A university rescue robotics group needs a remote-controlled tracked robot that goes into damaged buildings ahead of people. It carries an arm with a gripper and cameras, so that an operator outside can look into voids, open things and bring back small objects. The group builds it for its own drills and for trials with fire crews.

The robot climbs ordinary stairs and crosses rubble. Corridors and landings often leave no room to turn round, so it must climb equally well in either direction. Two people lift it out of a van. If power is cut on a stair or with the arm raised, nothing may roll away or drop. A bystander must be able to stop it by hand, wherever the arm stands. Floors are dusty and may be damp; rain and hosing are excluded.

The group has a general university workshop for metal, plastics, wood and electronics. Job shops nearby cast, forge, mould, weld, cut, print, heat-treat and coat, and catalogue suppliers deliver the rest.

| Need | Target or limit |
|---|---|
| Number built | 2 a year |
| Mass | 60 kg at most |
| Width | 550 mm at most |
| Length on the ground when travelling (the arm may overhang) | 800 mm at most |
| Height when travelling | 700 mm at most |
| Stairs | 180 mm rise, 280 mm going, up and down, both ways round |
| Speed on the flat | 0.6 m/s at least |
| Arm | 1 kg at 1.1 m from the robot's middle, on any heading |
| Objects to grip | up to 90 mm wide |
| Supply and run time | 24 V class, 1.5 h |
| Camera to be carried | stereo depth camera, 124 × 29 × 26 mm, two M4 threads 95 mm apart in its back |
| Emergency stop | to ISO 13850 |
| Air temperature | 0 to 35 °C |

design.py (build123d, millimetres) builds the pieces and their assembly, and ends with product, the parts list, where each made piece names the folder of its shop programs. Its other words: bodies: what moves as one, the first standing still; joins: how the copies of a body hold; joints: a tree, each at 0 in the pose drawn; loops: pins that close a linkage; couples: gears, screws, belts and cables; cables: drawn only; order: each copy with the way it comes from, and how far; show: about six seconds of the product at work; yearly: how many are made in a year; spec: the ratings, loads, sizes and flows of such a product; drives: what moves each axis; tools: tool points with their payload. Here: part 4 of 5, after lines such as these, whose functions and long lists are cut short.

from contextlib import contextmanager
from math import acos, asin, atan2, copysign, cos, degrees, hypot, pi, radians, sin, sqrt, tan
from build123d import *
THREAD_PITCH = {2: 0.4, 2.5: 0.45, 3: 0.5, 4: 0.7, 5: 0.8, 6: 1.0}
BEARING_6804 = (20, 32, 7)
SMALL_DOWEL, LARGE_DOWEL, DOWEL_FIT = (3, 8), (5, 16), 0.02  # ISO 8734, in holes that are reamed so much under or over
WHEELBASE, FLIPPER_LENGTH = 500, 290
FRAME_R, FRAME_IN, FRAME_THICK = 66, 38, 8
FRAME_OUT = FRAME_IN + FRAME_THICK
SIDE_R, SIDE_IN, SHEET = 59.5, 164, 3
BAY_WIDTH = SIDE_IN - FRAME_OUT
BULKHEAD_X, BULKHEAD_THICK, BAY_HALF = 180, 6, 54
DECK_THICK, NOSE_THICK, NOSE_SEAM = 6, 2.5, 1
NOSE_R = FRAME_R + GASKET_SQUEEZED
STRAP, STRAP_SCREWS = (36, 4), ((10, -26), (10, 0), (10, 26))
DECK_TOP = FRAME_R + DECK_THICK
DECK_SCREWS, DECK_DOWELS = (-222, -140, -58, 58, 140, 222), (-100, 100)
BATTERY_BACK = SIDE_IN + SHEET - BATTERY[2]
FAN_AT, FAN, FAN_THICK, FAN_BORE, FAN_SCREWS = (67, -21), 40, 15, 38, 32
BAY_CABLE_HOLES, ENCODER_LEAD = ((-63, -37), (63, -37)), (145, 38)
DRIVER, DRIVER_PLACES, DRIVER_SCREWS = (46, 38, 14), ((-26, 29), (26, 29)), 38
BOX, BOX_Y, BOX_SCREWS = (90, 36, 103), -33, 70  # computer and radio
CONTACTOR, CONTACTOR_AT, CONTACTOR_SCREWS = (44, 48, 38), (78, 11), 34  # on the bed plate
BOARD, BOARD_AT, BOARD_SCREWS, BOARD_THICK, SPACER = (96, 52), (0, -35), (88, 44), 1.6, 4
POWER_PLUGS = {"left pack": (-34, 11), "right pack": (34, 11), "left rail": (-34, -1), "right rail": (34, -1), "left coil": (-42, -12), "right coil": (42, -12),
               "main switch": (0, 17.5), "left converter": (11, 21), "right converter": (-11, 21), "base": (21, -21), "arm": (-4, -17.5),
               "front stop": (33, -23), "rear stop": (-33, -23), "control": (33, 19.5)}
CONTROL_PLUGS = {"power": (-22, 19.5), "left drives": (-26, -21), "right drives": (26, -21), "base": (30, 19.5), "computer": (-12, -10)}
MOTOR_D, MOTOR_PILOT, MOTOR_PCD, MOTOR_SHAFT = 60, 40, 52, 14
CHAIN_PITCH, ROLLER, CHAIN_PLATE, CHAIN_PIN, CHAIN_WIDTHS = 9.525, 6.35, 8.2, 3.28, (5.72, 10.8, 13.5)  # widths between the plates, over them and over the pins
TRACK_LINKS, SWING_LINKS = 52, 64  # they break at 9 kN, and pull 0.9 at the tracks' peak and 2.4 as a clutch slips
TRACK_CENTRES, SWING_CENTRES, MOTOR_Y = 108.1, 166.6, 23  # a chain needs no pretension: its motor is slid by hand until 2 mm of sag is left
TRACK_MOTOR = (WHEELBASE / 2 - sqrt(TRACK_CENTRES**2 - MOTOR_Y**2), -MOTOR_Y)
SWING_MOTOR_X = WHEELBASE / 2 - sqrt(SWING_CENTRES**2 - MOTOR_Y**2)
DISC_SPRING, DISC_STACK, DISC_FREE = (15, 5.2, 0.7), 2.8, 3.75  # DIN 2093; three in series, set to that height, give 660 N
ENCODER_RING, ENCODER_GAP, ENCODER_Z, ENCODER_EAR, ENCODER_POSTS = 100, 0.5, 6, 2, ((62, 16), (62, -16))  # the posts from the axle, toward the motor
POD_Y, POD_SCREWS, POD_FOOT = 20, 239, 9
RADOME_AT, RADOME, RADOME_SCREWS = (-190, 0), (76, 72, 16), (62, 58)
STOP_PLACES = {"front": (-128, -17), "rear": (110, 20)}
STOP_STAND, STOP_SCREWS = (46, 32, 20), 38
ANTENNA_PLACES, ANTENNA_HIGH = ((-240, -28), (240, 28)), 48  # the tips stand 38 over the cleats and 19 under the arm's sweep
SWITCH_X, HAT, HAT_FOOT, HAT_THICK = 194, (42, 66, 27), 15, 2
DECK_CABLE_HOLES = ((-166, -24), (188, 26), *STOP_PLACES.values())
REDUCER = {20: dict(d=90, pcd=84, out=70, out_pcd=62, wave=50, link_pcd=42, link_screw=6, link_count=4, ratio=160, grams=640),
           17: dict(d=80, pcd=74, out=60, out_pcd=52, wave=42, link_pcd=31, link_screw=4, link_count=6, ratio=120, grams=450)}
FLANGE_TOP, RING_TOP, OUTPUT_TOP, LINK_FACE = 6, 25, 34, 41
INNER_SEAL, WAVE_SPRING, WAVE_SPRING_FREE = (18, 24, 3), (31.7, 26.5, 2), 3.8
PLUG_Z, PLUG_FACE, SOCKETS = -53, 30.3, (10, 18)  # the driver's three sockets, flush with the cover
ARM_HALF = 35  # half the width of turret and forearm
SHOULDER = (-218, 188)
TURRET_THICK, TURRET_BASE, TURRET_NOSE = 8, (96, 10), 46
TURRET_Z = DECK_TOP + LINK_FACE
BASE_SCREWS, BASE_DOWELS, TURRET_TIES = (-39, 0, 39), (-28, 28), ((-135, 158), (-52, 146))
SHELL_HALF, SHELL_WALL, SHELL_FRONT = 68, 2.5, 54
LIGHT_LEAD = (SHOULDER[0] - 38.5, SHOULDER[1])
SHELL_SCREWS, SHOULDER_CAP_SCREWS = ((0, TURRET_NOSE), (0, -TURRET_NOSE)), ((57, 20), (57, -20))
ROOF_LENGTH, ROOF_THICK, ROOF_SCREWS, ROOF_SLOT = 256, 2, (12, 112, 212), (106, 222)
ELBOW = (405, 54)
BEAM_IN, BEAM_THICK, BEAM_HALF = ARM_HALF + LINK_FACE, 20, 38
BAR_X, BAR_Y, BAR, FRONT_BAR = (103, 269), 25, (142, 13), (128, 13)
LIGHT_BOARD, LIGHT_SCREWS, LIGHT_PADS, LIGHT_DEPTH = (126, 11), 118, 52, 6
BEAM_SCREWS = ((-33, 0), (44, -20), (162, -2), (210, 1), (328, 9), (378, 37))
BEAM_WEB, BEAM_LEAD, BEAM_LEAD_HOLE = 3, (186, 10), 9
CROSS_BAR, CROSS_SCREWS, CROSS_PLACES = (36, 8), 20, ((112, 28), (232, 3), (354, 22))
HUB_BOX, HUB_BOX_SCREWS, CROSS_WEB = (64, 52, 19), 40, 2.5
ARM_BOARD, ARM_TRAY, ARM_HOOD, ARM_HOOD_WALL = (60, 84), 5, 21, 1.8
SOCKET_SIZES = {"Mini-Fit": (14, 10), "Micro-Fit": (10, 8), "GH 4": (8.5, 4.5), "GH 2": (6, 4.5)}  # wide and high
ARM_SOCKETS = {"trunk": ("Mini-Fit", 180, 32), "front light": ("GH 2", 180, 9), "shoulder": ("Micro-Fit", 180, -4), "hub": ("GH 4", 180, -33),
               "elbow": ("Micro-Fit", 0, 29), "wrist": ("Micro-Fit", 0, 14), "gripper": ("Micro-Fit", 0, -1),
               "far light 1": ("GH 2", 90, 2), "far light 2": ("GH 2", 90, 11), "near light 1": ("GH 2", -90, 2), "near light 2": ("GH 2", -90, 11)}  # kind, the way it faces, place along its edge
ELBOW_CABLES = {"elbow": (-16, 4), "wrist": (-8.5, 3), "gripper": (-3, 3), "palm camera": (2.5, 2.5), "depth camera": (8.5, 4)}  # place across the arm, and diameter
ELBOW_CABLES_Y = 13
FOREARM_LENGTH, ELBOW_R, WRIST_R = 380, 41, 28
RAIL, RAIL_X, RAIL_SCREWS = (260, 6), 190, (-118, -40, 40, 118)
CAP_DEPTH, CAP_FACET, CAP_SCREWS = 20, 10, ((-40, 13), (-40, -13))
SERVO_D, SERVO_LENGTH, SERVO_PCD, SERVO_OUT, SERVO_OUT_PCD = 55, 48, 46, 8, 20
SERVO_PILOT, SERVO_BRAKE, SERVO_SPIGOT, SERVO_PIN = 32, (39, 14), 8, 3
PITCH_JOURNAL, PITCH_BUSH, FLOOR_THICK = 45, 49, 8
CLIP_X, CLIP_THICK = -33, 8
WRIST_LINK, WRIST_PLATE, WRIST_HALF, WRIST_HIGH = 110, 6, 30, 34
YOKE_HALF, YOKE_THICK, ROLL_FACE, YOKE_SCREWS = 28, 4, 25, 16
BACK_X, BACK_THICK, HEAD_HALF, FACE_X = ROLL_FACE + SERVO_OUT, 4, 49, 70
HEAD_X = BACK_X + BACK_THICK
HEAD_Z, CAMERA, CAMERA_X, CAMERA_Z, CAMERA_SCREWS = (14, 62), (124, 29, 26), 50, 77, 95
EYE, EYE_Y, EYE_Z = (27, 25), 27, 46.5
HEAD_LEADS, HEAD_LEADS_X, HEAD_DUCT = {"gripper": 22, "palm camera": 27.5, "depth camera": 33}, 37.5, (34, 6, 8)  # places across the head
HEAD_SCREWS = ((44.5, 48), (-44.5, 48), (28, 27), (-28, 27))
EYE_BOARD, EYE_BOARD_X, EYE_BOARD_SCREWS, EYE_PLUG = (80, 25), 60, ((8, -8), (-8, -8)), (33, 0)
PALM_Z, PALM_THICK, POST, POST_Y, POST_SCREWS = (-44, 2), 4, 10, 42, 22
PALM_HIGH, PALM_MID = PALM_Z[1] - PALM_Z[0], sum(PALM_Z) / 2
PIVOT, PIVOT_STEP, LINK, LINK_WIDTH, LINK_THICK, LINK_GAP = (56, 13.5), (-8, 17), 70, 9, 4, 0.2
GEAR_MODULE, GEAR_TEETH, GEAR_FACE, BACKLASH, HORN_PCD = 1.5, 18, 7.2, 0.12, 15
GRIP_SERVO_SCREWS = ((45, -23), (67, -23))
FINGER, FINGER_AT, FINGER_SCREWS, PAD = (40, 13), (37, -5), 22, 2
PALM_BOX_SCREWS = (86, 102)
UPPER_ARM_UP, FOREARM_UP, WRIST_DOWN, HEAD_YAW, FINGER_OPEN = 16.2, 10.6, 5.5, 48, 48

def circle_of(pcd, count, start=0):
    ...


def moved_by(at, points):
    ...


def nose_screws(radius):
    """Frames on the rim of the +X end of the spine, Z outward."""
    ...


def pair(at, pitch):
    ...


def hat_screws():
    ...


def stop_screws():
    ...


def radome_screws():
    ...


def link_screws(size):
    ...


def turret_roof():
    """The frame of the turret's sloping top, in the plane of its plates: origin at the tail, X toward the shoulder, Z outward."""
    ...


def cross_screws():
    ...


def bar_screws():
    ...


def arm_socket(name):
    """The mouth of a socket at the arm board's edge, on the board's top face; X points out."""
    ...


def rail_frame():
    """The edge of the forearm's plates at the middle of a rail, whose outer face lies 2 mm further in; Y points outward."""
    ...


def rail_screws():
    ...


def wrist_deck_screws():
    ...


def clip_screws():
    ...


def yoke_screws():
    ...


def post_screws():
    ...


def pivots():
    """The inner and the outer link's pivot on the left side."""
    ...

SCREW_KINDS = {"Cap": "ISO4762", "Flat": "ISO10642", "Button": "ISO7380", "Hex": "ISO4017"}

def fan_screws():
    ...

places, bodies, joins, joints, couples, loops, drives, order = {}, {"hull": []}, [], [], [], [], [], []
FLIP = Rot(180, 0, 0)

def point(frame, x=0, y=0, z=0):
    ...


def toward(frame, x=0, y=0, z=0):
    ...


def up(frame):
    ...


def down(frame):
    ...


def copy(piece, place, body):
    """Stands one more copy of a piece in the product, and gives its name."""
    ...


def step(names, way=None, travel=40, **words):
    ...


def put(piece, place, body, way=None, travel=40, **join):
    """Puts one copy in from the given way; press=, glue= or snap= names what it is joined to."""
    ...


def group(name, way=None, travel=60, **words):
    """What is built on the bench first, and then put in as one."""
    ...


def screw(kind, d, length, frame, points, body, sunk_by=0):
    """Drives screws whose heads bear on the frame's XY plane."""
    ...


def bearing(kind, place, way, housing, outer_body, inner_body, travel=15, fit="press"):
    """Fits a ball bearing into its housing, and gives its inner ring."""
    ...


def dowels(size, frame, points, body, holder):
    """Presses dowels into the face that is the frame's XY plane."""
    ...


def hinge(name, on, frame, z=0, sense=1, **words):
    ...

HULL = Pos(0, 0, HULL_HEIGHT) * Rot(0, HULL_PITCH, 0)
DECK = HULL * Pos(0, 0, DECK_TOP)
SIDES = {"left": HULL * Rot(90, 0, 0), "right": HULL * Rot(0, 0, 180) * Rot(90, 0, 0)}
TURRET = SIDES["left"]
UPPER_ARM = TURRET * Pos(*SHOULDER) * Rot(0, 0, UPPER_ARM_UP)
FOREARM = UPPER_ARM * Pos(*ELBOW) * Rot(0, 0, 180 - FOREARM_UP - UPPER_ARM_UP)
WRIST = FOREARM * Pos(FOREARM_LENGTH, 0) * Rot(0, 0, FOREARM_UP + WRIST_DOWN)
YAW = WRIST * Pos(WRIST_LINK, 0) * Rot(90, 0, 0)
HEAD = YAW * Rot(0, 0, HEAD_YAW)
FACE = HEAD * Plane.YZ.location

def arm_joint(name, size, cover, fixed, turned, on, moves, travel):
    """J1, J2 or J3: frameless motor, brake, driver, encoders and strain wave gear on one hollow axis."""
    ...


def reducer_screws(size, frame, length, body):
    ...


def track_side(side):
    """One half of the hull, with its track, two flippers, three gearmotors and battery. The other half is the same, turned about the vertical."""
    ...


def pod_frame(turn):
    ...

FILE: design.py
def hull():
    deck = put("Deck", DECK * Pos(0, 0, -DECK_THICK), "hull")
    motor = arm_joint("base", 20, "Joint cover", DECK, DECK, "hull", "base", 90)
    reducer_screws(20, DECK, 30, "hull")
    hinge("base", "hull", DECK, RING_TOP, range=[-180, 180])
    drives.append({"joint": "base", "by": motor, "rated": 52, "peak": 120, "speed": 45, "brake": True})
    for side, s in SIDES.items():
        with group(f"{side} side", down(HULL), 5, path=[[5 * v for v in down(HULL)], [70 * v for v in up(s)]]):
            track_side(side)
        screw("Cap", 4, 12, DECK, [(x, (FRAME_IN + FRAME_THICK / 2) * (-1 if side == "left" else 1)) for x in DECK_SCREWS], "hull")
    for side, s in SIDES.items():
        belly = s * Pos(0, -NOSE_R - NOSE_THICK) * Rot(90, 0, 0)
        with group(f"{side} nose", toward(s, x=1), 340):
            put("Nose gasket", s, "hull", toward(s, x=-1), 330, glue=put("Nose cover", s, "hull"))
            if side == "left":
                put("Belly strap", s * Pos(0, -FRAME_R) * Rot(-90, 0, 0), "hull", up(HULL), 10)
                screw("Flat", 3, 8, belly, STRAP_SCREWS, "hull")
        if side == "right":
            screw("Flat", 3, 8, belly, STRAP_SCREWS, "hull")
        for at in nose_screws(NOSE_R + NOSE_THICK):
            frames = [s * Pos(0, 0, way * (FRAME_IN + FRAME_THICK / 2)) * at for way in (-1, 1)]
            step([copy("Flat screw M3x10", frame, "hull") for frame in frames], up(frames[0]), 13)

    above = up(DECK)
    for at in DECK_CABLE_HOLES:
        put("Grommet 16", DECK * Pos(*at), "hull", above, 10, press=deck)
    for turn in (0, 180):
        pod = pod_frame(turn)
        with group(f"camera pod {turn}", above, 20):
            holder = put("Camera pod", pod, "hull")
            put("Driving camera", pod * Pos(41, 0, 9) * Rot(0, 90, 0), "hull", toward(pod, x=1), 25, glue=holder)
        screw("Cap", 3, 14, pod * Pos(0, 0, POD_FOOT), [(0, -6), (0, 6)], "hull")
    put("Antenna", DECK * Pos(RADOME_AT[0] - 2, 0), "hull", above, 10, glue=deck)
    step([copy("Stub antenna", DECK * Pos(*at), "hull") for at in ANTENNA_PLACES], above, 10)
    put("Radome", DECK * Pos(*RADOME_AT), "hull", above, 20)
    screw("Cap", 3, 8, DECK * Pos(*RADOME_AT, 3), radome_screws(), "hull", RADOME[2])
    # The turret stands over one stop button at most; the other is then open to the palm.
    for name, at in STOP_PLACES.items():
        with group(f"{name} stop button", above, 20):
            put("Stop stand", DECK * Pos(*at), "hull")
            top = DECK * Pos(*at, STOP_STAND[2])
            put("Stop button", top, "hull", above, 22)
            put("Switch nut", top * Pos(0, 0, -3), "hull", down(DECK), 20)
    screw("Cap", 3, 8, DECK * Pos(0, 0, 3), stop_screws(), "hull", STOP_STAND[2])
    with group("main switch", above, 20):
        put("Switch bracket", DECK * Pos(SWITCH_X, 0), "hull")
        top = DECK * Pos(SWITCH_X, 0, HAT[2])
        put("Main switch", top, "hull", above, 22)
        put("Switch nut", top * Pos(0, 0, -HAT_THICK), "hull", down(DECK), 28)
    screw("Cap", 3, 8, DECK * Pos(0, 0, HAT_THICK), hat_screws(), "hull")


def turret():
    body, inside, shoulder = "base", ARM_HALF - TURRET_THICK, TURRET * Pos(*SHOULDER)
    faces = [TURRET * Pos(0, 0, ARM_HALF), TURRET * Pos(0, 0, -ARM_HALF) * Rot(0, 180, 0) * Rot(0, 0, 180)]
    fixings = [(x, TURRET_Z + TURRET_BASE[1] / 2) for x in BASE_SCREWS] + list(TURRET_TIES)
    with group("turret", up(HULL), 30):
        base = put("Turret base", HULL * Pos(0, 0, TURRET_Z), body)
        for side in SIDES.values():
            dowels(LARGE_DOWEL, side * Pos(0, 0, inside), [(x, TURRET_Z + TURRET_BASE[1] / 2) for x in BASE_DOWELS], body, base)
        put("Near turret plate", TURRET * Pos(0, 0, inside), body, up(TURRET), 10)
        step([copy("Turret tie", TURRET * Pos(x, y), body) for x, y in TURRET_TIES], down(TURRET), 10)
        screw("Cap", 4, 16, faces[0], fixings, body)
        far = put("Far turret plate", TURRET * Pos(0, 0, -ARM_HALF), body, down(TURRET), 10)
        put("Grommet 7", TURRET * Pos(*LIGHT_LEAD, -ARM_HALF) * FLIP, body, down(TURRET), 10, press=far)
        screw("Cap", 4, 16, faces[1], [(x, -y) for x, y in fixings], body)
        fixed = shoulder * Pos(0, 0, ARM_HALF)
        motor = arm_joint("shoulder", 20, "Trunnion cover", fixed, UPPER_ARM * Pos(0, 0, ARM_HALF), body, "shoulder", 130)
        reducer_screws(20, fixed, 30, body)
        front = shoulder * Plane.ZY.location
        with group("shoulder shell", up(front), 80):
            shell = put("Shoulder shell", shoulder, body)
            put("Light bar board", front * Pos(0, 0, SHELL_FRONT - LIGHT_DEPTH), body, up(front), 10, glue=shell)
            put("Front diffuser", front * Pos(0, 0, SHELL_FRONT - 2), body, up(front), 6, glue=shell)
        for way in (-1, 1):
            screw("Button", 3, 8, shoulder * Rot(-90 * way, 0, 0) * Pos(0, 0, TURRET_NOSE + SHELL_WALL), [(0, y * (ARM_HALF - TURRET_THICK / 2)) for y in (-1, 1)], body)
        for cap in (fixed, shoulder * FLIP * Pos(0, 0, ARM_HALF)):
            put("Shoulder cap", cap, body, up(cap), 60)
            screw("Button", 3, 8, cap * Pos(0, 0, 3), SHOULDER_CAP_SCREWS, body)
    floor = HULL * Pos(0, 0, TURRET_Z + TURRET_BASE[1])
    screw("Cap", 6, 18, floor, link_screws(20), body)
    put("Grommet 20", floor, body, up(floor), 10, press=base)
    roof = TURRET * turret_roof()
    put("Turret roof", roof, body, up(roof), 20)
    screw("Button", 3, 6, roof * Pos(0, 0, ROOF_THICK), [(x, way * (ARM_HALF - TURRET_THICK / 2)) for x in ROOF_SCREWS for way in (-1, 1)], body)
    hinge("shoulder", body, fixed, RING_TOP, range=[-8, 164])  # any lower, the arm would leave a hand less than 100 over a stop button; past 110 the elbow must be opened, or the folded head meets the hull
    drives.append({"joint": "shoulder", "by": motor, "rated": 60, "peak": 120, "speed": 30, "brake": True})


def wrist_actuator(name, frame, turned, on, moves):
    """Screws a wrist actuator into the plate that lies on Z = 0 of the frame."""
    parts = step([copy("Wrist actuator", frame, on), copy("Wrist actuator output", turned, moves)], down(frame), 14)
    screw("Flat", 3, 12, frame * Pos(0, 0, WRIST_PLATE), circle_of(SERVO_PCD, 4, 45), on)
    drives.append({"joint": name, "by": parts, "rated": 8, "peak": 24, "speed": 120 if name == "wrist roll" else 90, "brake": True})


def finger(side, hand):
    """A finger on two parallelograms, one over and one under the palm; hand has Y outward and Z = 0 between the palm plates."""
    body, jaw, plate = f"{side} finger", "gripper" if side == "left" else "right jaw", PALM_HIGH / 2 + PALM_THICK
    tip = hand * Pos(*PIVOT) * Rot(0, 0, FINGER_OPEN) * Pos(LINK, 0) * Rot(0, 0, -FINGER_OPEN)
    top, (inner, outer) = 1 if side == "left" else -1, pivots()
    with group(body, toward(hand, x=1), 40):
        put("Finger bracket" if top < 0 else "Blue finger bracket", tip * Pos(0, 0, PALM_HIGH / 2), body)
        blade_frame = tip * Pos(FINGER_AT[0], FINGER_AT[1] - FINGER[1] / 2) * Rot(-90, 0, 0)
        blade = put("Finger", blade_frame, body, down(hand), 10)
        put("Finger post", tip * Pos(*PIVOT_STEP), body, down(hand), 10)
        put("Finger bracket" if top > 0 else "Blue finger bracket", tip * Pos(0, 0, -plate), body, down(hand), 10)
        screw("Button", 3, 12, tip * Pos(0, 0, plate), pair(FINGER_AT, FINGER_SCREWS), body)
        screw("Button", 3, 12, tip * FLIP * Pos(0, 0, plate), [(x, -y) for x, y in pair(FINGER_AT, FINGER_SCREWS)], body)
        put("Finger pad", blade_frame * Pos(0, 0, -PAD), body, down(blade_frame), 6, glue=blade)
        tie = put("Link tie", tip, jaw, up(hand), 62)
    for level in (top, -top):
        away, turn = toward(hand, z=level), Rot(0 if level > 0 else 180, 0, 0)
        frames = {pivot: hand * Pos(*pivot, level * (plate + LINK_GAP + LINK_THICK / 2)) * Rot(0, 0, FINGER_OPEN) for pivot in (inner, outer)}
        piece = "Inner link" if level != top else "Driven link" if side == "left" else "Follower link"
        link = put(piece, frames[inner] * turn * Pos(0, 0, -LINK_THICK / 2), jaw, away, 10, press=tie)
        if piece == "Driven link":
            screw("Cap", 2.5, 8, frames[inner] * Pos(0, 0, LINK_THICK / 2), circle_of(HORN_PCD, 4), jaw)
        else:
            put("Gear pivot screw" if level == top else "Palm pivot screw", hand * Pos(*inner, level * plate) * turn, "wrist roll", away, 14)
        if level == top:
            geared = link
            hinge(jaw, "wrist roll", frames[inner], **({"range": [-FINGER_OPEN, 4]} if side == "left" else {}))
            hinge(body, jaw, frames[inner] * Pos(LINK, 0))
        link_body = f"{side} {'upper' if level == top else 'lower'} outer link"
        put("Finger link", frames[outer] * turn * Pos(0, 0, -LINK_THICK / 2), link_body, away, 10)
        put("Palm pivot screw", hand * Pos(*outer, level * plate) * turn, "wrist roll", away, 12)
        put("Finger pivot screw", tip * Pos(*PIVOT_STEP, level * plate) * turn, body, away, 18)
        hinge(link_body, "wrist roll", frames[outer])
        loops.append({"between": [body, link_body], "at": point(frames[outer], LINK), "axis": up(hand)})
    return geared


def head():
    body, forward, palm = "wrist roll", up(FACE), HEAD * Pos(0, 0, PALM_MID)
    put("Head plate", FACE * Pos(0, 0, BACK_X), body, forward, 10)
    screw("Flat", 3, 10, FACE * Pos(0, 0, HEAD_X), circle_of(SERVO_OUT_PCD, 4), body)
    with group("gripper", forward, 20):
        top, bottom, posts = HEAD * Pos(0, 0, PALM_Z[1]), HEAD * Pos(0, 0, PALM_Z[0]) * FLIP, [(HEAD_X + POST / 2, way * POST_Y) for way in (-1, 1)]
        put("Top palm plate", top, body)
        servo = step([copy("Grip servo", top * Pos(*PIVOT), body), copy("Grip servo horn", top * Pos(*PIVOT) * Rot(0, 0, FINGER_OPEN), "gripper")], down(HEAD), 12)
        step([copy("Palm post", palm * Pos(x, y), body) for x, y in posts], down(HEAD), 10)
        screw("Flat", 3, 10, top * Pos(0, 0, PALM_THICK), posts + list(GRIP_SERVO_SCREWS), body)
        with group("palm camera", down(HEAD), 50):
            box = put("Palm camera box", palm, body)
            put("Palm camera", palm * Pos(107.5, 0, 2) * Rot(0, 90, 0), body, down(FACE), 36, glue=box)
        put("Bottom palm plate", bottom, body, down(HEAD), 10)
        screw("Flat", 3, 10, bottom * Pos(0, 0, PALM_THICK), posts, body)
        step([copy("Tapping screw 2.9x9.5", bottom * Pos(x, 0, PALM_THICK), body) for x in PALM_BOX_SCREWS], down(HEAD), 12)
        driven, follower = finger("left", palm), finger("right", palm * FLIP)
    screw("Button", 3, 12, FACE * Pos(0, 0, BACK_X) * Rot(0, 180, 0), post_screws(), body)
    with group("face", forward, 50):
        housing = put("Head housing", FACE * Pos(0, 0, HEAD_X), body)
        board_frame = FACE * Pos(0, EYE_Z, EYE_BOARD_X)
        put("Eye board", board_frame, body, down(FACE), 30)
        step([copy("Tapping screw 2.2x6.5", board_frame * Pos(x, y) * FLIP, body) for x, y in EYE_BOARD_SCREWS], down(FACE), 30)
        for way in (-1, 1):
            put("Eye diffuser", FACE * Pos(way * EYE_Y, EYE_Z, FACE_X - 2), body, forward, 10, glue=housing)
        camera = FACE * Pos(0, CAMERA_Z, CAMERA_X)
        case, glass = step([copy("Depth camera", camera, body), copy("Depth camera glass", camera * Pos(0, 0, CAMERA[2] - 1), body)], forward, 30)
        screw("Button", 4, 6, camera * Pos(0, 0, -3) * FLIP, pair((0, 0), CAMERA_SCREWS), body)
    screw("Button", 3, 35, FACE * Pos(0, 0, FACE_X - 2), HEAD_SCREWS, body)
    couples.append({"follows": "right jaw", "drive": "gripper", "ratio": 1, "between": [follower, driven]})
    drives.append({"joint": "gripper", "by": servo, "rated": 7, "peak": 10.6, "speed": 33, "brake": True})  # 50 N at each finger; the servo gives that for a grip of seconds, and a third of it for good


def wrist():
    """Pitch, yaw and roll actuators, the first two with a bearing opposite."""
    pitch, yaw, inside = "wrist pitch", "wrist yaw", WRIST_HALF - WRIST_PLATE
    top, bottom = YAW * Pos(0, 0, WRIST_HIGH + WRIST_PLATE) * FLIP, YAW * Pos(0, 0, -WRIST_HIGH - FLOOR_THICK)
    upper, lower, roll = HEAD * Pos(0, 0, YOKE_HALF), HEAD * FLIP * Pos(0, 0, YOKE_HALF), FACE * Pos(0, 0, ROLL_FACE)
    put("Wrist deck", top, pitch)
    wrist_actuator(yaw, top, top * Rot(0, 0, -HEAD_YAW - 90), pitch, yaw)
    clip = YAW * Pos(0, 0, WRIST_HIGH + WRIST_PLATE + SERVO_LENGTH)
    put("Wrist clip", clip, pitch, up(YAW), 16)
    screw("Cap", 3, 14, clip * Pos(0, 0, CLIP_THICK), clip_screws(), pitch)
    with group("yoke", down(YAW), 20):
        put("Yoke plate", upper, yaw)
        put("Roll plate", roll, yaw, down(YAW), 10)
        screw("Button", 3, 10, upper * Pos(0, 0, YOKE_THICK), yoke_screws(), yaw)
    screw("Flat", 3, 10, upper * FLIP, circle_of(SERVO_OUT_PCD, 4), yaw)
    wrist_actuator("wrist roll", roll, roll, yaw, "wrist roll")
    with group("yoke foot", down(YAW), 15):
        stub = put("Wrist stub", lower * Pos(0, 0, YOKE_THICK), yaw, down(YAW), 10, press=put("Yoke plate", lower, yaw))
        # The bearing is pressed on while the stub stands on the anvil; the floor slides over it last.
        joins.append([bearing(6804, bottom * Pos(0, 0, FLOOR_THICK - BEARING_6804[2]), down(YAW), None, pitch, yaw, fit=None), stub, "press"])
    screw("Button", 3, 10, lower * Pos(0, 0, YOKE_THICK), yoke_screws(), yaw)
    far, near = WRIST * FLIP * Pos(0, 0, inside), WRIST * Pos(0, 0, inside)
    with group("cheeks", down(YAW), 20):
        put("Wrist cheek", far, pitch)
        wrist_actuator(pitch, far, FOREARM * Pos(FOREARM_LENGTH, 0) * FLIP * Pos(0, 0, inside), pitch, "elbow")
        put("Journal cheek", near, pitch, up(near), 16)
    screw("Cap", 3, 12, top * FLIP, wrist_deck_screws(), pitch)
    put("Wrist floor", bottom, pitch, down(YAW), 15)
    screw("Cap", 3, 14, bottom * FLIP, wrist_deck_screws(), pitch)
    head()
    hinge(pitch, "elbow", WRIST, sense=-1, range=[-84, 116])
    hinge(yaw, pitch, YAW, range=[-90 - HEAD_YAW, 90 - HEAD_YAW])
    hinge("wrist roll", yaw, roll, range=[-180, 180])  # no slip ring: the head's leads draw on their service loop


def forearm():
    body, inside = "elbow", ARM_HALF - SHEET
    near, far, fixed = FOREARM * Pos(0, 0, inside), FOREARM * FLIP * Pos(0, 0, inside), FOREARM * Pos(0, 0, ARM_HALF)
    put("Pitch bush", near * Pos(FOREARM_LENGTH, 0), body, down(near), 10, press=put("Near forearm plate", near, body))
    put("Elbow ring", near * Pos(0, 0, -5), body, down(near), 10)
    motor = arm_joint("elbow", 17, "Trunnion cover", fixed, UPPER_ARM * Pos(*ELBOW, ARM_HALF), body, "shoulder", 130)
    reducer_screws(17, fixed, 35, body)
    for way in (FOREARM, FOREARM * FLIP):
        put("Forearm rail", way * rail_frame() * Pos(0, -RAIL[1] - 2) * Rot(-90, 0, 0), body, down(near), 10)
    screw("Flat", 3, 10, near * Pos(0, 0, SHEET), rail_screws(), body)
    with group("wrist", down(near), 15):
        wrist()
    put("Far forearm plate", far, body, up(far), 60)
    screw("Flat", 3, 10, far * Pos(0, 0, SHEET), rail_screws(), body)
    screw("Cap", 3, 10, far * Pos(0, 0, SHEET), moved_by((FOREARM_LENGTH, 0), circle_of(SERVO_OUT_PCD, 4)), body)
    for plate in (near, far):
        cap = plate * Pos(FOREARM_LENGTH, 0, SHEET)
        put("Wrist cap", cap, body, up(cap), 10)
        screw("Cap", 3, 12, cap * Pos(0, 0, 5), CAP_SCREWS, body, CAP_DEPTH)
        step([copy("Nut M3", plate * Pos(FOREARM_LENGTH + x, y) * FLIP, body) for x, y in CAP_SCREWS], down(cap), 6)
    hinge(body, "shoulder", fixed, RING_TOP, -1, range=[-12, 158])
    drives.append({"joint": body, "by": motor, "rated": 31, "peak": 70, "speed": 40, "brake": True})


def beam_lights(face, turn, name):
    """Closes a beam; face is on its rim, Z outward, and turn is -1 where Y is reversed."""
    cover = f"{name} cover"
    put("Grommet 9", face * Pos(BEAM_LEAD[0], turn * BEAM_LEAD[1], BEAM_WEB - BEAM_THICK), "shoulder", up(face), 20, press=f"{name}-1")
    for x in BAR_X:
        board_frame = face * Pos(x, turn * BAR_Y, -LIGHT_DEPTH)
        put("Light bar board", board_frame, "shoulder", up(face), 10)
        screw("Cap", 2, 6, board_frame * Pos(0, 0, BOARD_THICK), pair((0, 0), LIGHT_SCREWS), "shoulder")
    with group(cover.lower(), up(face), 10):
        plate = put(cover, face if turn > 0 else face * Pos(0, 0, SHEET) * FLIP, "shoulder")
        for x in BAR_X:
            put("Side diffuser", face * Pos(x, turn * BAR_Y), "shoulder", up(face), 6, glue=plate)
    screw("Flat", 3, 8, face * Pos(0, 0, SHEET), [(x, turn * y) for x, y in BEAM_SCREWS], "shoulder")


def upper_arm():
    body, near, far = "shoulder", UPPER_ARM * Pos(0, 0, BEAM_IN), UPPER_ARM * FLIP * Pos(0, 0, BEAM_IN)
    put("Near beam", near, body, up(near), 12)
    screw("Cap", 6, 18, near * Pos(0, 0, BEAM_THICK - 11), link_screws(20), body)
    with group("forearm", down(near), 12):
        forearm()
    screw("Cap", 4, 16, near * Pos(*ELBOW, BEAM_THICK - 11), link_screws(17), body)
    for place in CROSS_PLACES:
        bar = UPPER_ARM * Pos(*place) * Rot(-90, 0, 0) * Pos(0, 0, -CROSS_BAR[1] / 2)
        top = bar * Pos(0, 0, CROSS_BAR[1])
        if place == CROSS_PLACES[2]:
            with group("cable comb", down(near), 10):
                put("Cross bar", bar, body)
                put("Cable comb", top * Pos(0, 0, -CROSS_WEB), body, down(bar), 10)
                step([copy("Tapping screw 2.9x9.5", top * Pos(x, y), body) for x, y in bar_screws()], up(bar), 12)
        elif place == CROSS_PLACES[1]:
            with group("arm hub", down(near), 10):
                put("Cross bar", bar, body)
                for piece, z in (("Arm board tray", 0), ("Arm board", ARM_TRAY), ("Arm board hood", 0), ("Arm hub", ARM_HOOD)):
                    put(piece, top * Pos(0, 0, z), body, up(bar), 25)
                screw("Cap", 3, 30, top * Pos(0, 0, -CROSS_WEB) * FLIP, bar_screws(), body)
        else:
            put("Cross bar", bar, body, down(near), 10)
    screw("Cap", 4, 12, near * Pos(0, 0, BEAM_WEB), cross_screws(), body)
    with group("far beam", up(far), 15):
        far_beam = put("Far beam", UPPER_ARM * Pos(0, 0, -BEAM_IN), body)
        for number, (place, other) in enumerate((((0, 0), "base"), (ELBOW, "elbow")), 1):
            race = bearing(6804, far * Pos(place[0], -place[1]), down(far), far_beam, body, other)
            joins.append([race, f"Trunnion cover-{number}", "press"])
    screw("Cap", 4, 12, far * Pos(0, 0, BEAM_WEB), [(x, -y) for x, y in cross_screws()], body)
    beam_lights(near * Pos(0, 0, BEAM_THICK), 1, "Near beam")
    beam_lights(far * Pos(0, 0, BEAM_THICK), -1, "Far beam")


hull()
turret()
upper_arm()


# ================================================================ Cables

def route(frame, body, *corners):
    return [(body, Vector(point(frame, *corner))) for corner in corners]


def cable(d, *ways, finish="black rubber"):
    """A cable along straight runs, with bends of three diameters' radius or more at its corners."""
    corners = [corner for part in ways for corner in part]
    runs = [(b - a).normalized() for (_, a), (_, b) in zip(corners, corners[1:])]
    through = [(*corners[0], runs[0])]
    for (body, at), before, after in zip(corners[1:], runs, runs[1:]):
        reach = 3.1 * d * tan(radians(before.get_angle(after)) / 2)
        through += [(body, at - before * reach, before), (body, at + after * reach, after)]
    through.append((*corners[-1], runs[-1]))
    return {"d": d, "finish": finish, "through": [[body, [round(v, 2) for v in at], [round(v, 4) for v in along]] for body, at, along in through]}


def left(*corners):
    return route(SIDES["left"], "hull", *corners)


def right(*corners):
    return route(SIDES["right"], "hull", *corners)


def plug(side, at, rise):
    """From a plug on the board of that side, toward the middle of the spine."""
    x, y, face = BOARD_AT[0] - at[0], BOARD_AT[1] + at[1], FRAME_IN - SPACER - BOARD_THICK
    return side((x, y, face), (x, y, face - rise))


def power(name, rise):
    return plug(left, POWER_PLUGS[name], rise)


def control(name, rise):
    return plug(right, CONTROL_PLUGS[name], rise)


def encoder_lead(side, end):
    """From a flipper's encoder head, inside the chain's loop, through the frame plate's grommet."""
    x, z = WHEELBASE / 2 - ENCODER_POSTS[0][0] - 4, ENCODER_Z - 2.5
    return side((end * x, 5, z), (end * (x - 12), 5, z), (end * ENCODER_LEAD[0], ENCODER_LEAD[1], 20), (end * ENCODER_LEAD[0], ENCODER_LEAD[1], 50))


def bay_cables(side, name):
    """What joins the battery, contactor, drivers, motors, converter and fan of one side, and these to the boards."""
    face, box, terminals = BULKHEAD_X - BULKHEAD_THICK / 2 - DRIVER[2], BOX_Y + BOX[1] / 2, FRAME_OUT + BAY_WIDTH / 2 + CONTACTOR_AT[1] - CONTACTOR[1] / 2
    own = side is left  # the power board hangs on this side's frame plate
    taps = [cable(d, power(f"{name} {tap}", rise), side((x, y, FRAME_IN - SPACER - BOARD_THICK - rise if own else 22), (x, y, terminals)), finish=finish)
            for tap, d, rise, x, y, finish in (("pack", 5, 28, 66, -31, "red rubber"), ("rail", 5, 28, 66, -39, "red rubber"), ("coil", 2.5, 16, 62, -45, "black rubber"))]
    return [
        # The loop behind the pack lets it come right out before it is unplugged.
        cable(7, side((64, -23, terminals), (64, -23, 58), (-26, -22.5, 58), (-26, 22.5, 58), (25, 22.5, 58), (25, 22.5, BATTERY_BACK)), finish="red rubber"),
        cable(7, side((84.7, -33, terminals), (84.7, -33, 62), (137.7, 29, 62), (face, 29, 62)), finish="red rubber"),
        *taps,
        cable(6, side((face, 15, 86), (143, 15, 86), (143, 15, 124), (face, 15, 124)), finish="red rubber"),
        cable(6, side((face, 20, 72), (130, 20, 72), (103.6, -11, 72), (-120, -11, 72), (-140, 24, 72), (-face, 24, 72)), finish="red rubber"),
        cable(5.5, side((face, 38, 95), (TRACK_MOTOR[0], 38, 95), (TRACK_MOTOR[0], 38, 153), (TRACK_MOTOR[0], 0, 153))),
        cable(4, side((face, MOTOR_Y, 116), (131, MOTOR_Y, 116), (131, MOTOR_Y, 146), (SWING_MOTOR_X + 23, MOTOR_Y, 146))),
        cable(4, side((-face, MOTOR_Y, 96), (-131, MOTOR_Y, 96), (-131, MOTOR_Y, 146), (-SWING_MOTOR_X - 23, MOTOR_Y, 146))),
        cable(3, power(f"{name} converter", 20), side((-69, -31, 12 if own else 20), (-69, -31, 50), (-126, -18, 50), (-150, 42, 53), (-150, 42, 120), (-face, 42, 120))),
        cable(3, control(f"{name} drives", 16), side((-68, -46, 8 if own else 16), (-68, -46, 54), (-118, -34, 54), (-140, 13, 62), (-face, 13, 62))),
        cable(3, side((-face, 14, 135), (-145, 14, 135), (-145, box, 135))),
        cable(2, side((-face, 40, 151), (-122, 40, 151), (-122, -11, 155), (-100, -39.5, 155), (FAN_AT[0] - FAN / 2, -39.5, 155))),
        cable(2.5, encoder_lead(side, 1), side((152, 46, 68), (152, 46, 112), (face, 46, 112))),
        cable(2.5, encoder_lead(side, -1), side((-141, 33, 62), (-141, 33, 82), (-face, 33, 82))),
    ]


def to_box(side, x, y, z, start=10):
    """Through the frame plate into the sockets of the computer or the radio."""
    return side((x, y, start), (x, y, z), (BOX[2] + BULKHEAD_THICK / 2 - BULKHEAD_X, y, z))


def deck(*corners):
    return route(DECK, "hull", *corners)


def base_plug(x, socket):
    return left((x, -18, 0), (x, DECK_TOP + PLUG_Z + socket, 0), (PLUG_FACE, DECK_TOP + PLUG_Z + socket, 0))


def hull_cables():
    (front, rear), (ahead, astern) = STOP_PLACES.values(), ANTENNA_PLACES
    return [
        cable(4, deck((SWITCH_X, 7, 11), (185, 26, 11), (185, 27, -16), (175, 26, -40), (175, 26, -132), (100, 27, -132), (60, 6, -124), (14, -16, -112)), power("main switch", 16)[::-1], finish="red rubber"),
        cable(3, deck((*front, 1), (-131, -22, -14), (-131, -22, -132)), power("front stop", 14)[::-1]),
        cable(3, deck((*rear, 1), (*rear, -11.5), (44, 20, -11.5), (44, 14, -130)), power("rear stop", 36)[::-1]),
        cable(4, power("base", 24), left((22, -56, 8), (22, -30, -3)), base_plug(43, -6)),
        cable(3, control("base", 20), base_plug(49, 6)),
        cable(3, power("control", 14), control("power", 14)[::-1]),
        cable(3, control("computer", 40), to_box(left, -57, -46, 76, 22)),
        cable(4, to_box(right, -58, -41, 70, 18)[::-1], left((0, -38, -14)), to_box(left, -57, -41, 66, 18)),
        cable(3, deck((RADOME_AT[0] + 8, -15, 5), (-168, -27, 9), (-166, -27, -120), (-110, 12, -131), (10, 8, -131)), to_box(right, -55, -33, 85, 10)),
        cable(3, deck((*ahead, -DECK_THICK), (*ahead, -21), (-176, -29, -21), (-158, -30, -118), (-110, -4, -121), (-50, 9, -124), (22, 13, -124), (56, 22, -122)), to_box(right, -62, -29, 91, 26)),
        cable(3, deck((*astern, -DECK_THICK), (*astern, -21), (172, 33, -21), (150, 31, -106)), to_box(right, -64, -36, 78, 29)),
        cable(2.5, deck((-262, POD_Y, 10.5), (-220, POD_Y, 10.5), (-212, 18, 11), (-170, 8, 11), (-163, -22, 11), (-163, -22, -105), (-140, -28, -106)), to_box(left, -62, -34, 95, 26)),
        cable(2.5, deck((262, -POD_Y, 10.5), (233, -POD_Y, 10.5), (233, 41, 10.5), (191, 41, 5), (191, 24, 5), (191, 24, -16), (196, 24, -36), (196, 24, -135), (60, 2, -132), (-40, 2, -132)), to_box(left, -63, -39, 105, 4)),
    ]


def turret_way(*corners):
    return route(TURRET, "base", *corners)


def beam_way(*corners):
    return route(UPPER_ARM, "shoulder", *corners)


def forearm_way(*corners):
    return route(FOREARM, "elbow", *corners)


def wrist_way(*corners):
    return route(WRIST, "wrist pitch", *corners)


def head_way(*corners, body="wrist roll"):
    return route(HEAD, body, *corners)


def through_base(z):
    return left((0, -32, z)) + turret_way((0, 150, z))


def socket_way(name, reach=0):
    """The middle of a socket of the arm board, or a point so far in front of it, in the upper arm's frame."""
    at = (arm_socket(name) * Pos(reach, 0, SOCKET_SIZES[ARM_SOCKETS[name][0]][1] / 2)).position
    x, y = CROSS_PLACES[1]
    return x + at.X, y + CROSS_BAR[1] / 2 + at.Z, -at.Y


def hub_way(end, z, reach=0):
    """The same for a port in the front (-1) or the rear (1) of the hub."""
    x, y = CROSS_PLACES[1]
    return x + end * (HUB_BOX[0] / 2 + reach), y + CROSS_BAR[1] / 2 + ARM_HOOD + HUB_BOX[2] / 2, z


def shoulder_loop(lane, wide, high, end):
    """Out through the turret's roof close to the shoulder's axis, then a standing loop in front of the arm board and the hub."""
    return route(UPPER_ARM, "base", (44, -22, lane), (44, 8, lane)) + beam_way((112, 8, lane), (160, 8, wide), (161, high, wide), (210, high - 8, wide), (164, *end[1:]), end)


def round_elbow(name):
    """From the arm board or the hub round the outside of the elbow, so that it slackens as the arm stretches."""
    z = ELBOW_CABLES[name][0]
    start = (socket_way(name), socket_way(name, 14)) if name in ARM_SOCKETS else (hub_way(1, 2 * z), hub_way(1, 2 * z, 14))
    return beam_way(*start, (325, ELBOW_CABLES_Y, z), (422, ELBOW_CABLES_Y, z), (446, 46, z)) + forearm_way((-18, -39, z), (22, -37, z), (56, -17, z))


def spare_loop(z):
    """Spare length for the pitch axis; it hangs from the forearm's lower opening."""
    return forearm_way((178, -12, z), (186, 34, z), (150, 70, z), (186, 92, z), (232, 70, z), (196, 36, z), (200, -8, z))


def head_lead(name, *inside):
    """From the upper arm to the wrist's clip, then a service loop of 350 mm for yaw and roll, through the head's comb and on inside it."""
    (z, d), y, clip = ELBOW_CABLES[name], HEAD_LEADS[name], WRIST_LINK + CLIP_X
    loop = route(YAW, "wrist pitch", (CLIP_X, z, 60 + z), (CLIP_X, 38 + z, 60 + z), (CLIP_X, 38 + z, z - 44)) + head_way((HEAD_LEADS_X, 91 - y, z - 44), (HEAD_LEADS_X, 91 - y, 141 - y), (HEAD_LEADS_X, y, 141 - y))
    return cable(d, round_elbow(name), spare_loop(z), forearm_way((322, -8, z), (352, -40, z)), wrist_way((20, -56, z), (44, -114, z), (clip, -114, z)), loop, head_way(*inside))


def arm_cables():
    plug_z, (sx, sy), (lx, ly), (elbow, bus) = ARM_HALF + PLUG_Z, SHOULDER, BEAM_LEAD, (ELBOW_CABLES["elbow"], ELBOW_CABLES["wrist"])
    lights = [cable(2, beam_way(socket_way(name), socket_way(name, 15 + 3 * k), (lx + 1.5 * k, ly, s * (57 + 3 * k)), (lx + 1.5 * k, ly, s * 86), (lx + 5 * k, 28, s * 93.2), (x - k * LIGHT_PADS, 28, s * 92.7)))
              for s, beam in ((-1, "far"), (1, "near")) for k, x, name in zip((-1, 1), BAR_X, (f"{beam} light 1", f"{beam} light 2"))]
    feed = socket_way("hub")
    return [
        cable(5, power("arm", 35), through_base(-2.7), turret_way((-70, 168, -10)), shoulder_loop(-10, -21, 84, socket_way("trunk")), finish="white rubber"),
        cable(4, to_box(left, -57, -30, 115, 3)[::-1], through_base(3), turret_way((-70, 168, 6.5)), shoulder_loop(6.5, 28, 88, hub_way(-1, 18)), finish="white rubber"),
        cable(4, turret_way((sx + PLUG_FACE, sy, plug_z), (-160, sy, plug_z), (-140, 200, 1)), shoulder_loop(1, 18, 76, socket_way("shoulder"))[2:]),
        cable(2, shoulder_loop(-4.5, -14, 70, socket_way("front light"))[::-1],
              turret_way((sx + 40, sy - 38, plug_z), (sx - 14, sy - 38, plug_z), (sx - 38, sy - 14, plug_z), (*LIGHT_LEAD, plug_z), (*LIGHT_LEAD, -LIGHT_PADS), (sx - SHELL_FRONT + LIGHT_DEPTH, sy, -LIGHT_PADS))),
        cable(2.5, beam_way(feed, socket_way("hub", 14), (feed[0] - 14, 37.5, 42), (feed[0] + 20, 37.5, 42), (feed[0] + 20, 37.5, HUB_BOX[1] / 2))),
        *lights,
        cable(elbow[1], round_elbow("elbow"), forearm_way((92, -17, -16), (92, 14, plug_z), (55, 0, plug_z), (PLUG_FACE, 0, plug_z))),
        cable(bus[1], round_elbow("wrist"), spare_loop(bus[0]), forearm_way((325, -8, bus[0]), (358, -34, bus[0])), wrist_way((10, -36, -7), (33, -22, -7), (46, -20, -7), (46, 0, -7), (SERVO_D / 2, 0, -7))),
        cable(3, wrist_way((SERVO_D / 2, 0, -13), (54, 0, -13), (54, -72, -13), (WRIST_LINK - 24, -72, -13))),
        cable(3, wrist_way((WRIST_LINK - 24, -52, -13), (66, -52, -13), (58, -10, 6), (58, 24, -8)), head_way((-50, 0, 0), (ROLL_FACE - SERVO_LENGTH - SERVO_BRAKE[1], 0, 0), body="wrist yaw")),
        head_lead("gripper", (HEAD_LEADS_X, 22, 80), (39.3, 22, 68), (39.3, 22, 48), (39, 33.1, 36), (39, 33.1, -28), (57, 36, -28), (64, 27.3, -28)),
        head_lead("palm camera", (HEAD_LEADS_X, 27.5, 80), (39.3, 27.5, 68), (39.3, 27.5, 50), (39, 35.7, 40), (39, 35.7, -18), (75.4, 35.7, -18), (75.4, 5, -18), (89.5, 5, -18)),
        head_lead("depth camera", (HEAD_LEADS_X, HEAD_LEADS["depth camera"], CAMERA_Z), (CAMERA_X, HEAD_LEADS["depth camera"], CAMERA_Z)),
        cable(2.5, head_way((89.5, 8, -12), (75.4, 8, -12), (75.4, 33, -12), (42.3, 34, -12), (42.3, 34, EYE_Z), (EYE_BOARD_X, EYE_PLUG[0], EYE_Z))),
    ]

# Rails and loads
#   Packs         two 6S2P packs, 21.6 V (25.2 V full), 216 Wh each, with a 50 A fuse. They are never joined: each feeds its own side, and the logic through a diode
#   Left and right rail  each behind its own 100 A contactor, which closes once a resistor has charged the rail; a suppressor clamps what the motors give back
#     6 mm2 leads on XT90 from pack to contactor to track driver, 4 mm2 on to the flipper drivers: 25 A rated, 53 A peak (track 15 and 35 A, flippers 5 and 9 A each)
#     each driver has one cable to its gearmotor, with phases, encoder and brake; 2.5 mm2 taps on XT60 bring pack and rail to the power board
#     each flipper's encoder head has a cable to that flipper's driver, which so knows the angle after a clutch has slipped
#     from the left rail: arm, 10 A fuse, 1 mm2; from the right rail: base, 10 A fuse, 1 mm2, to the ring driver of J1, and wrist, 7 A fuse, 0.75 mm2
#     a ring driver holds both encoder heads and the brake output (phases 6 A, 14 A peak)
#   Logic rail    24 V, a 5 A fuse and a diode from each pack, through the main switch, not cut by the stop: two 12 V converters, for computer, radio and one fan each, and
#     head, 3 A fuse, 0.25 mm2, for hub, cameras and lights; control, 1 A fuse, for the control board and the stop circuit
#   Trunk         arm, wrist, head, two returns and enable, from the power board through J1 to the arm board, Mini-Fit at both ends. The arm board shares them out:
#     arm to the drivers of J2 and J3; wrist to the pitch, yaw and roll actuators, chained, and through a 2 A fuse to the grip servo; each on a Micro-Fit with enable and CAN
#     head to the hub, and through a 1 A fuse to the five light bars, on JST GH
#   Stop          both buttons in series, in two channels: one feeds the contactors' coils, the other the enable input of every driver, wrist actuator and the grip servo
#                 either alone, or the main switch, takes the torque off all thirteen drives and closes their brakes; the grip servo's brake keeps hold of the load
#                 the control board opens the contactors when the link is lost, and won't start while a rail stands at pack voltage with its contactor open
#   CAN           from the control board to the left drivers, the right drivers and J1; from the hub, by the arm board, to J2, J3, the wrist and the grip servo
#   USB, 5 V      computer to control board, both driving cameras and, through J1, the hub; hub to depth camera and palm camera, which feeds the eye board's lights and microphone
#   Network       computer to radio; radio to its three antennas, of which one upright stub at least is clear of the arm on every heading
# A light bar takes its lead at either end; the pads at the other end stay free.
cables = bay_cables(left, "left") + bay_cables(right, "right") + hull_cables() + arm_cables()


# ================================================================ The pieces

BLACK_ANODISED, BLUE, CARBON, PRINTED = "#202124 anodised", "#4aa8ec paint", "#2b2c31 plastic", "#26272b plastic"
AL, HARD_AL, SHEET_AL, GEAR_STEEL, POM = "aluminium 6061-T6", "aluminium 7075-T6", "aluminium 5052-H32", "case-hardening steel 16MnCr5", "acetal (POM)"
LAMINATE = "phenolic laminate"


def made(name, material, finish, folder=None):
    return {name: {"folder": folder or name.lower().replace(" ", "_").replace("-", "_"), "material": material, "finish": finish}}


def bought(name, what, finish, grams=None, material=None, threads=(), **words):
    return {name: {"bought": what, "finish": finish, **({"grams": grams} if grams else {}), **({"material": material} if material else {}), **({"threads": threads} if threads else {}), **words}}


def threads(d, points, start, end, male=False, pitch=None):
    return [{"male": male, "d": d, "pitch": pitch or THREAD_PITCH[d], "from": [x, y, start], "to": [x, y, end]} for x, y in points]


def reducer(size):
    r = REDUCER[size]
    what = f"hollow strain wave reducer size {size}, {r['ratio']}:1, with crossed roller bearing"
    return (bought(f"Reducer ring {size}", what, "blackened steel", 0.5 * r["grams"]) | bought(f"Wave generator {size}", what, "steel", 0.15 * r["grams"])
            | bought(f"Reducer output {size}", what, "steel", 0.35 * r["grams"], threads=threads(3, circle_of(r["out_pcd"], 8, 22.5), OUTPUT_TOP, OUTPUT_TOP - 8)))


def gearmotor_pieces(kind, what, grams):
    return bought(f"{kind} gearmotor", what, "aluminium", grams, threads=threads(4, circle_of(MOTOR_PCD, 4, 45), 0, -10)) | bought(f"{kind} gearmotor shaft", what, "steel", 50)


FRAMELESS = "frameless servo motor 50 x 14, 24 V 150 W, 0.54 N m"
BRAKE = "power-off brake 48 x 19, 24 V 8 W, 0.8 N m"
WRIST_SERVO = "planetary servo actuator 36:1, 24 V 35 W, 8 N m, with power-off brake, absolute encoder and CAN driver"
GRIP_SERVO = "CAN bus servo 24 V 10 W, 10.6 N m at stall, with absolute encoder, enable input and power-off brake"
DEPTH_CAMERA = "stereo depth camera 124 x 29 x 26, USB 3, 5 V 3.5 W"
SCREWS = {name: (name.split()[0], *map(float, name.split("M")[1].split("x"))) for name in places if name.split()[0] in SCREW_KINDS}

pieces = {}
for entry in [
    made("Frame plate", AL, BLACK_ANODISED), made("Side plate", AL, BLACK_ANODISED), made("Battery hatch", SHEET_AL, "#17181a anodised"), made("Bulkhead", AL, "aluminium"), made("Idler bulkhead", AL, "aluminium"),
    made("Bed plate", AL, "aluminium"), made("Bed liner", "HDPE", "black plastic"), made("Bed rail", AL, "aluminium"), made("Nose gasket", "rubber EPDM", "black rubber"), made("Belly strap", AL, "aluminium"),
    made("Track bed", "HDPE", "black plastic"), made("Battery tray", "PA12", PRINTED), made("Battery pad", "foam", "black foam"), made("Fan filter", "foam", "black foam"), made("Vent filter", "foam", "black foam"), made("Deck", AL, BLACK_ANODISED), made("Nose cover", SHEET_AL, BLACK_ANODISED),
    made("Camera pod", "PA12", "#f2f0e4 plastic"), made("Radome", "PA12", "#f2f0e4 plastic"), made("Stop stand", "PA12", "#f5c400 plastic"), made("Switch bracket", SHEET_AL, "aluminium"),
    made("Track wheel", POM, "black plastic"), made("Tip wheel", POM, "black plastic"), made("Wheel sleeve", HARD_AL, "aluminium"), made("Wheel spacer", AL, "aluminium"),
    made("Drive spacer", AL, "aluminium"), made("Axle housing", AL, "aluminium"), made("Inner slide", AL, "aluminium"),
    made("Idler collar", AL, "aluminium"), made("Bearing keeper", "stainless steel 304", "stainless steel"), made("Take-up slide", AL, "aluminium"), made("Take-up cam", HARD_AL, BLACK_ANODISED),
    made("Bearing ring", AL, "aluminium"), made("Flipper shaft", "alloy steel 42CrMo4", "zinc steel"), made("Hub flange", HARD_AL, "aluminium"),
    made("Clutch hub", HARD_AL, "aluminium"), made("Clutch plate", HARD_AL, "aluminium"), made("Clutch lining", LAMINATE, "#6b5a3e plastic"),  # of phenolic friction sheet
    made("Track sprocket", HARD_AL, "aluminium"), made("Swing sprocket", HARD_AL, "aluminium"), made("Motor sprocket", HARD_AL, "aluminium"), made("Motor cup", AL, "aluminium"), made("Motor slide", AL, "aluminium"),
    made("Flipper outer plate", LAMINATE, CARBON), made("Flipper inner plate", LAMINATE, CARBON), made("Flipper guide", POM, "black plastic"), made("Tip stub", AL, "aluminium"),
    made("Inner tip stub", AL, "aluminium"), made("Tip axle", HARD_AL, "aluminium"), made("Main lug", "rubber NR", "black rubber"), made("Flipper lug", "rubber NR", "black rubber"),
    made("Joint housing 20", AL, BLACK_ANODISED), made("Joint housing 17", AL, BLACK_ANODISED), made("Rotor shaft", "steel C45", "blackened steel"), made("Bearing shield", AL, "aluminium"),
    made("Joint cover", AL, "aluminium"), made("Trunnion cover", HARD_AL, BLACK_ANODISED), made("Output hub 20", HARD_AL, BLACK_ANODISED), made("Output hub 17", HARD_AL, "aluminium"), made("Cable tube", AL, "aluminium"),
    made("Turret base", AL, BLACK_ANODISED), made("Near turret plate", AL, BLACK_ANODISED), made("Far turret plate", AL, BLACK_ANODISED), made("Turret tie", AL, "aluminium"),
    made("Turret roof", LAMINATE, CARBON), made("Shoulder shell", "PA12", PRINTED), made("Shoulder cap", "PA12", PRINTED),
    made("Near beam", AL, BLACK_ANODISED), made("Far beam", AL, BLACK_ANODISED), made("Near beam cover", LAMINATE, CARBON), made("Far beam cover", LAMINATE, CARBON), made("Cross bar", AL, BLACK_ANODISED), made("Cable comb", "PA12", PRINTED),
    made("Arm board", "FR4", "green plastic"), made("Arm board tray", "PA12", PRINTED), made("Arm board hood", "PA12", PRINTED),
    made("Side diffuser", "acrylic", "#8fe0ff plastic"), made("Front diffuser", "acrylic", "#8fe0ff plastic"), made("Eye diffuser", "acrylic", "#6cc4ff plastic"),
    made("Near forearm plate", AL, BLACK_ANODISED), made("Far forearm plate", AL, BLACK_ANODISED), made("Pitch bush", POM, "black plastic"), made("Forearm rail", POM, "black plastic"), made("Elbow ring", AL, BLACK_ANODISED), made("Wrist cap", "PA12", PRINTED),
    made("Wrist cheek", AL, BLACK_ANODISED), made("Journal cheek", AL, BLACK_ANODISED), made("Wrist deck", AL, "aluminium"), made("Wrist floor", AL, "aluminium"), made("Wrist clip", "PA12", PRINTED),
    made("Wrist stub", HARD_AL, "aluminium"), made("Yoke plate", AL, BLACK_ANODISED), made("Roll plate", AL, BLACK_ANODISED),
    made("Head plate", AL, BLACK_ANODISED), made("Head housing", "PA12", PRINTED), made("Top palm plate", AL, BLUE), made("Bottom palm plate", AL, "aluminium"),
    made("Palm post", AL, BLACK_ANODISED), made("Palm camera box", "PA12", PRINTED), made("Finger link", HARD_AL, "aluminium"), made("Inner link", HARD_AL, "aluminium"),
    made("Driven link", GEAR_STEEL, BLUE), made("Follower link", GEAR_STEEL, BLUE), made("Link tie", "stainless steel 303", "stainless steel"),
    made("Finger bracket", AL, "#a9adb3 paint"), made("Blue finger bracket", AL, BLUE, "finger_bracket"), made("Finger", "ABS", "#efe9d0 plastic"), made("Finger pad", "rubber NR", "black rubber"), made("Finger post", AL, "aluminium"),
    made("Power board", "FR4", "green plastic"), made("Control board", "FR4", "green plastic"), made("Light bar board", "FR4", "white plastic"), made("Eye board", "FR4", "black plastic"),

    bought("Main belt", "steel-cord timing belt 120 T20/1420 with guide strip, rubber back and pin joint", "black rubber", material="rubber"),
    bought("Flipper belt", "steel-cord timing belt 50 T20/1000 with rubber back", "black rubber", material="rubber"),
    *(bought(name, f"roller chain ISO 606 06B-1, {links} links with connecting link, dry lubricated", "blackened steel", round(0.41 * links * CHAIN_PITCH))  # 0.41 kg a metre
      for name, links in (("Track chain", TRACK_LINKS), ("Swing chain", SWING_LINKS))),
    bought("Disc springs", f"three disc springs DIN 2093 15 x 5.2 x 0.7 in series, {DISC_FREE} high when free", "blackened steel", material="spring steel"),
    bought("Flipper encoder ring", "absolute magnetic encoder ring 100 x 96 x 4", "blackened steel", 15), bought("Flipper encoder head", "absolute magnetic encoder head, SSI, 5 V 0.3 W", "black plastic", 4),
    *(bought(f"Encoder post {length}", f"round spacer 6 x 3.2 x {length}", "aluminium", material=AL) for length in (FRAME_IN - ENCODER_Z, FRAME_OUT - ENCODER_Z)),
    gearmotor_pieces("Track", "brushless geared motor 24 V 320 W, 4600 rpm, planetary 20:1, with brake and encoder", 1300),
    gearmotor_pieces("Flipper", "brushless geared motor 24 V 100 W, planetary 200:1, 75 N m at most, with brake and encoder", 1400),
    bought("Bearing 6804 outer ring", "BEARING 6804", "steel"), bought("Bearing 6804 inner ring", "BEARING 6804", "steel"),
    bought("Bearing 6802 outer ring", "BEARING 6802", "steel"), bought("Bearing 6802 inner ring", "BEARING 6802", "steel"),
    bought("Bearing 6806 outer ring", "sealed ball bearing 6806-2RS, 30 x 42 x 7", "steel", 15), bought("Bearing 6806 inner ring", "sealed ball bearing 6806-2RS, 30 x 42 x 7", "steel", 10),
    bought("Bearing 6808 outer ring", "sealed ball bearing 6808-2RS, 40 x 52 x 7", "steel", 20), bought("Bearing 6808 inner ring", "sealed ball bearing 6808-2RS, 40 x 52 x 7", "steel", 13),
    bought("Bearing 6908 outer ring", "sealed ball bearing 6908-2RS C3, 40 x 62 x 12", "steel", 68), bought("Bearing 6908 inner ring", "sealed ball bearing 6908-2RS C3, 40 x 62 x 12", "steel", 44),
    *(bought(f"Key 6x6x{length}", f"parallel key DIN 6885 A 6 x 6 x {length}", "steel", material="steel C45") for length in (14, 28)),
    *(bought(f"Dowel {d}x{length}", f"hardened dowel pin ISO 8734 {d} x {length}", "steel", material="bearing steel 100Cr6") for d, length in (SMALL_DOWEL, LARGE_DOWEL)),
    bought("Circlip 40", "circlip DIN 471 40 x 1.75", "blackened steel", material="spring steel", flexible=True), bought("Circlip 16", "circlip DIN 471 16 x 1", "blackened steel", material="spring steel", flexible=True),
    bought("Jack screw", "ISO4026 M4x12", "zinc steel", material="alloy steel 42CrMo4"), bought("Shaft plug", "rubber plug for a bore of 12", "black rubber", material="rubber NBR"),
    bought("Battery", "lithium-ion battery pack 6S2P 21.6 V 10 Ah, 60 A, with protection board, 50 A fuse and thermistor", "#2a56a8 plastic", 950),
    bought("Contactor", "sealed DC contactor 100 A, coil 24 V 4 W", "black plastic", 150, threads=threads(3, pair((0, 0), CONTACTOR_SCREWS), 0, 8)),
    bought("Motor driver", "brushless servo driver 24 V 25 A, 50 A peak, with CAN, two encoder inputs, enable input and brake output", "#30343a paint", 45, threads=threads(3, pair((0, 0), DRIVER_SCREWS), 0, 7)),
    bought("DC converter", "DC converter 24 V to 12 V 60 W", "aluminium", 50, threads=threads(3, pair((0, 0), DRIVER_SCREWS), 0, 7)),
    bought("Computer", "embedded computer 12 V 25 W", "#30343a paint", 380, threads=threads(3, pair((0, 0), BOX_SCREWS), 0, 8)),
    bought("Radio", "5 GHz wireless router with three antenna ports, 12 V 8 W", "aluminium", 240, threads=threads(3, pair((0, 0), BOX_SCREWS), 0, 8)),
    bought("Arm hub", "USB 3 hub with CAN adapter and 5 V converter, 24 V 10 W", "aluminium", 120, threads=threads(3, bar_screws(), 0, 7)),
    bought("Antenna", "self-adhesive low-profile 5 GHz antenna, omnidirectional", "white plastic", 20),
    bought("Stub antenna", "flexible 5 GHz half-wave stub antenna, omnidirectional, with M6 stud", "black rubber", 8, threads=threads(6, [(0, 0)], 0, -DECK_THICK, True)),
    # It blows inward. Through 420 mm2 of the hatch's holes, with 1060 at the outlet and 58 Pa for the filters, it moves 2.2 l/s, or 2.7 W/K: with 2 W/K through the plates, 100 W warm a bay by 21 K.
    bought("Fan", "fan 40 x 40 x 15, 12 V 2 W, 6 l/s, 190 Pa", "black plastic", 28, threads=threads(3, fan_screws(), 0, FAN_THICK)),
    bought("Stop button", "emergency stop switch 16 mm, latching, two NC contacts 24 V 3 A", "#e0303c plastic", 18, threads=threads(16, [(0, 0)], 0, -10, True, 1)),
    bought("Main switch", "rotary selector switch 16 mm, 24 V 5 A", "black plastic", 20, threads=threads(16, [(0, 0)], 0, -10, True, 1)),
    bought("Switch nut", "panel ring nut M16 x 1", "black plastic", 1, threads=threads(16, [(0, 0)], 0, -4, pitch=1)),
    bought("Driving camera", "wide-angle USB camera 14 x 14, 5 V 1 W", "black plastic", 8),
    bought("Palm camera", "USB colour and thermal camera module 32 x 32, 5 V 1 W", "black plastic", 22),
    bought("Depth camera", DEPTH_CAMERA, "aluminium", 110, threads=threads(4, pair((0, 0), CAMERA_SCREWS), 0, 4)), bought("Depth camera glass", DEPTH_CAMERA, "#0c1430 plastic", 6),
    *(bought(f"Grommet {d}", f"rubber grommet for a hole of {d:g}", "black rubber", material="rubber") for d in (7, 9, 16, 20)),
    bought("Nut M3", "ISO10511 M3", "zinc steel"), bought("Washer M5", "ISO7089 M5", "zinc steel"),
    bought("Board spacer", "nylon spacer 6 x 3.2 x 4", "white plastic", material="PA6"),
    reducer(20), reducer(17),
    bought("Stator", FRAMELESS, "copper", 105), bought("Rotor", FRAMELESS, "steel", 30),
    bought("Brake", BRAKE, "blackened steel", 145), bought("Brake disc", BRAKE, "steel", 15),
    bought("Shaft seal", "radial shaft seal 20 x 28 x 4", "black rubber", material="rubber NBR"),
    bought("Inner seal", "radial shaft seal 18 x 24 x 3", "black rubber", material="rubber NBR"),
    bought("Wave spring", f"wave spring washer for a 32 bore, {WAVE_SPRING_FREE} high when free, 150 N at 2", "steel", 2),
    bought("Motor encoder ring", "magnetic encoder ring 28 x 19", "blackened steel", 6), bought("Output encoder ring", "absolute magnetic encoder ring 24 x 15", "blackened steel", 5),
    bought("Joint driver", "ring servo driver 24 V 15 A with two encoder heads, CAN, enable input and brake output", "green plastic", 22),
    bought("Wrist actuator", WRIST_SERVO, BLACK_ANODISED, 360, threads=threads(3, circle_of(SERVO_PCD, 4, 45), 0, -7.5) + threads(3, circle_of(SERVO_PCD, 4, 45), -SERVO_LENGTH, 7.5 - SERVO_LENGTH)),
    bought("Wrist actuator output", WRIST_SERVO, "steel", 40, threads=threads(3, circle_of(SERVO_OUT_PCD, 4), SERVO_OUT, SERVO_OUT - 8)),
    bought("Grip servo", GRIP_SERVO, "black plastic", 175, threads=threads(3, moved_by((-PIVOT[0], -PIVOT[1]), GRIP_SERVO_SCREWS), 0, -7.5)),
    bought("Grip servo horn", GRIP_SERVO, "aluminium", 10, threads=threads(2.5, circle_of(HORN_PCD, 4), PALM_THICK + LINK_GAP, PALM_THICK + LINK_GAP - 6)),
    bought("Palm pivot screw", "shoulder screw 4 x 4.4, M3 x 3.5", "stainless steel", material="stainless steel 304", threads=threads(3, [(0, 0)], 0, -3.5, True)),
    bought("Finger pivot screw", "shoulder screw 4 x 4.4, M3 x 10", "stainless steel", material="stainless steel 304", threads=threads(3, [(0, 0)], 0, -10, True)),
    bought("Gear pivot screw", "shoulder screw 8 x 4.4, M5 x 3.8, class 12.9", "blackened steel", material="alloy steel 42CrMo4", threads=threads(5, [(0, 0)], 0, -3.8, True)),
    bought("Tapping screw 2.9x9.5", "TAPPING 2.9x9.5", "stainless steel"), bought("Tapping screw 2.2x6.5", "TAPPING 2.2x6.5", "stainless steel"),
    # Cap screws are of class 12.9, the others of 10.9, all zinc-flake coated; every screw in metal is set with medium threadlocker.
    *(bought(name, f"{SCREW_KINDS[kind]} M{d:g}x{length:g}", "zinc steel", material="alloy steel 42CrMo4") for name, (kind, d, length) in SCREWS.items()),
]:
    pieces |= entry
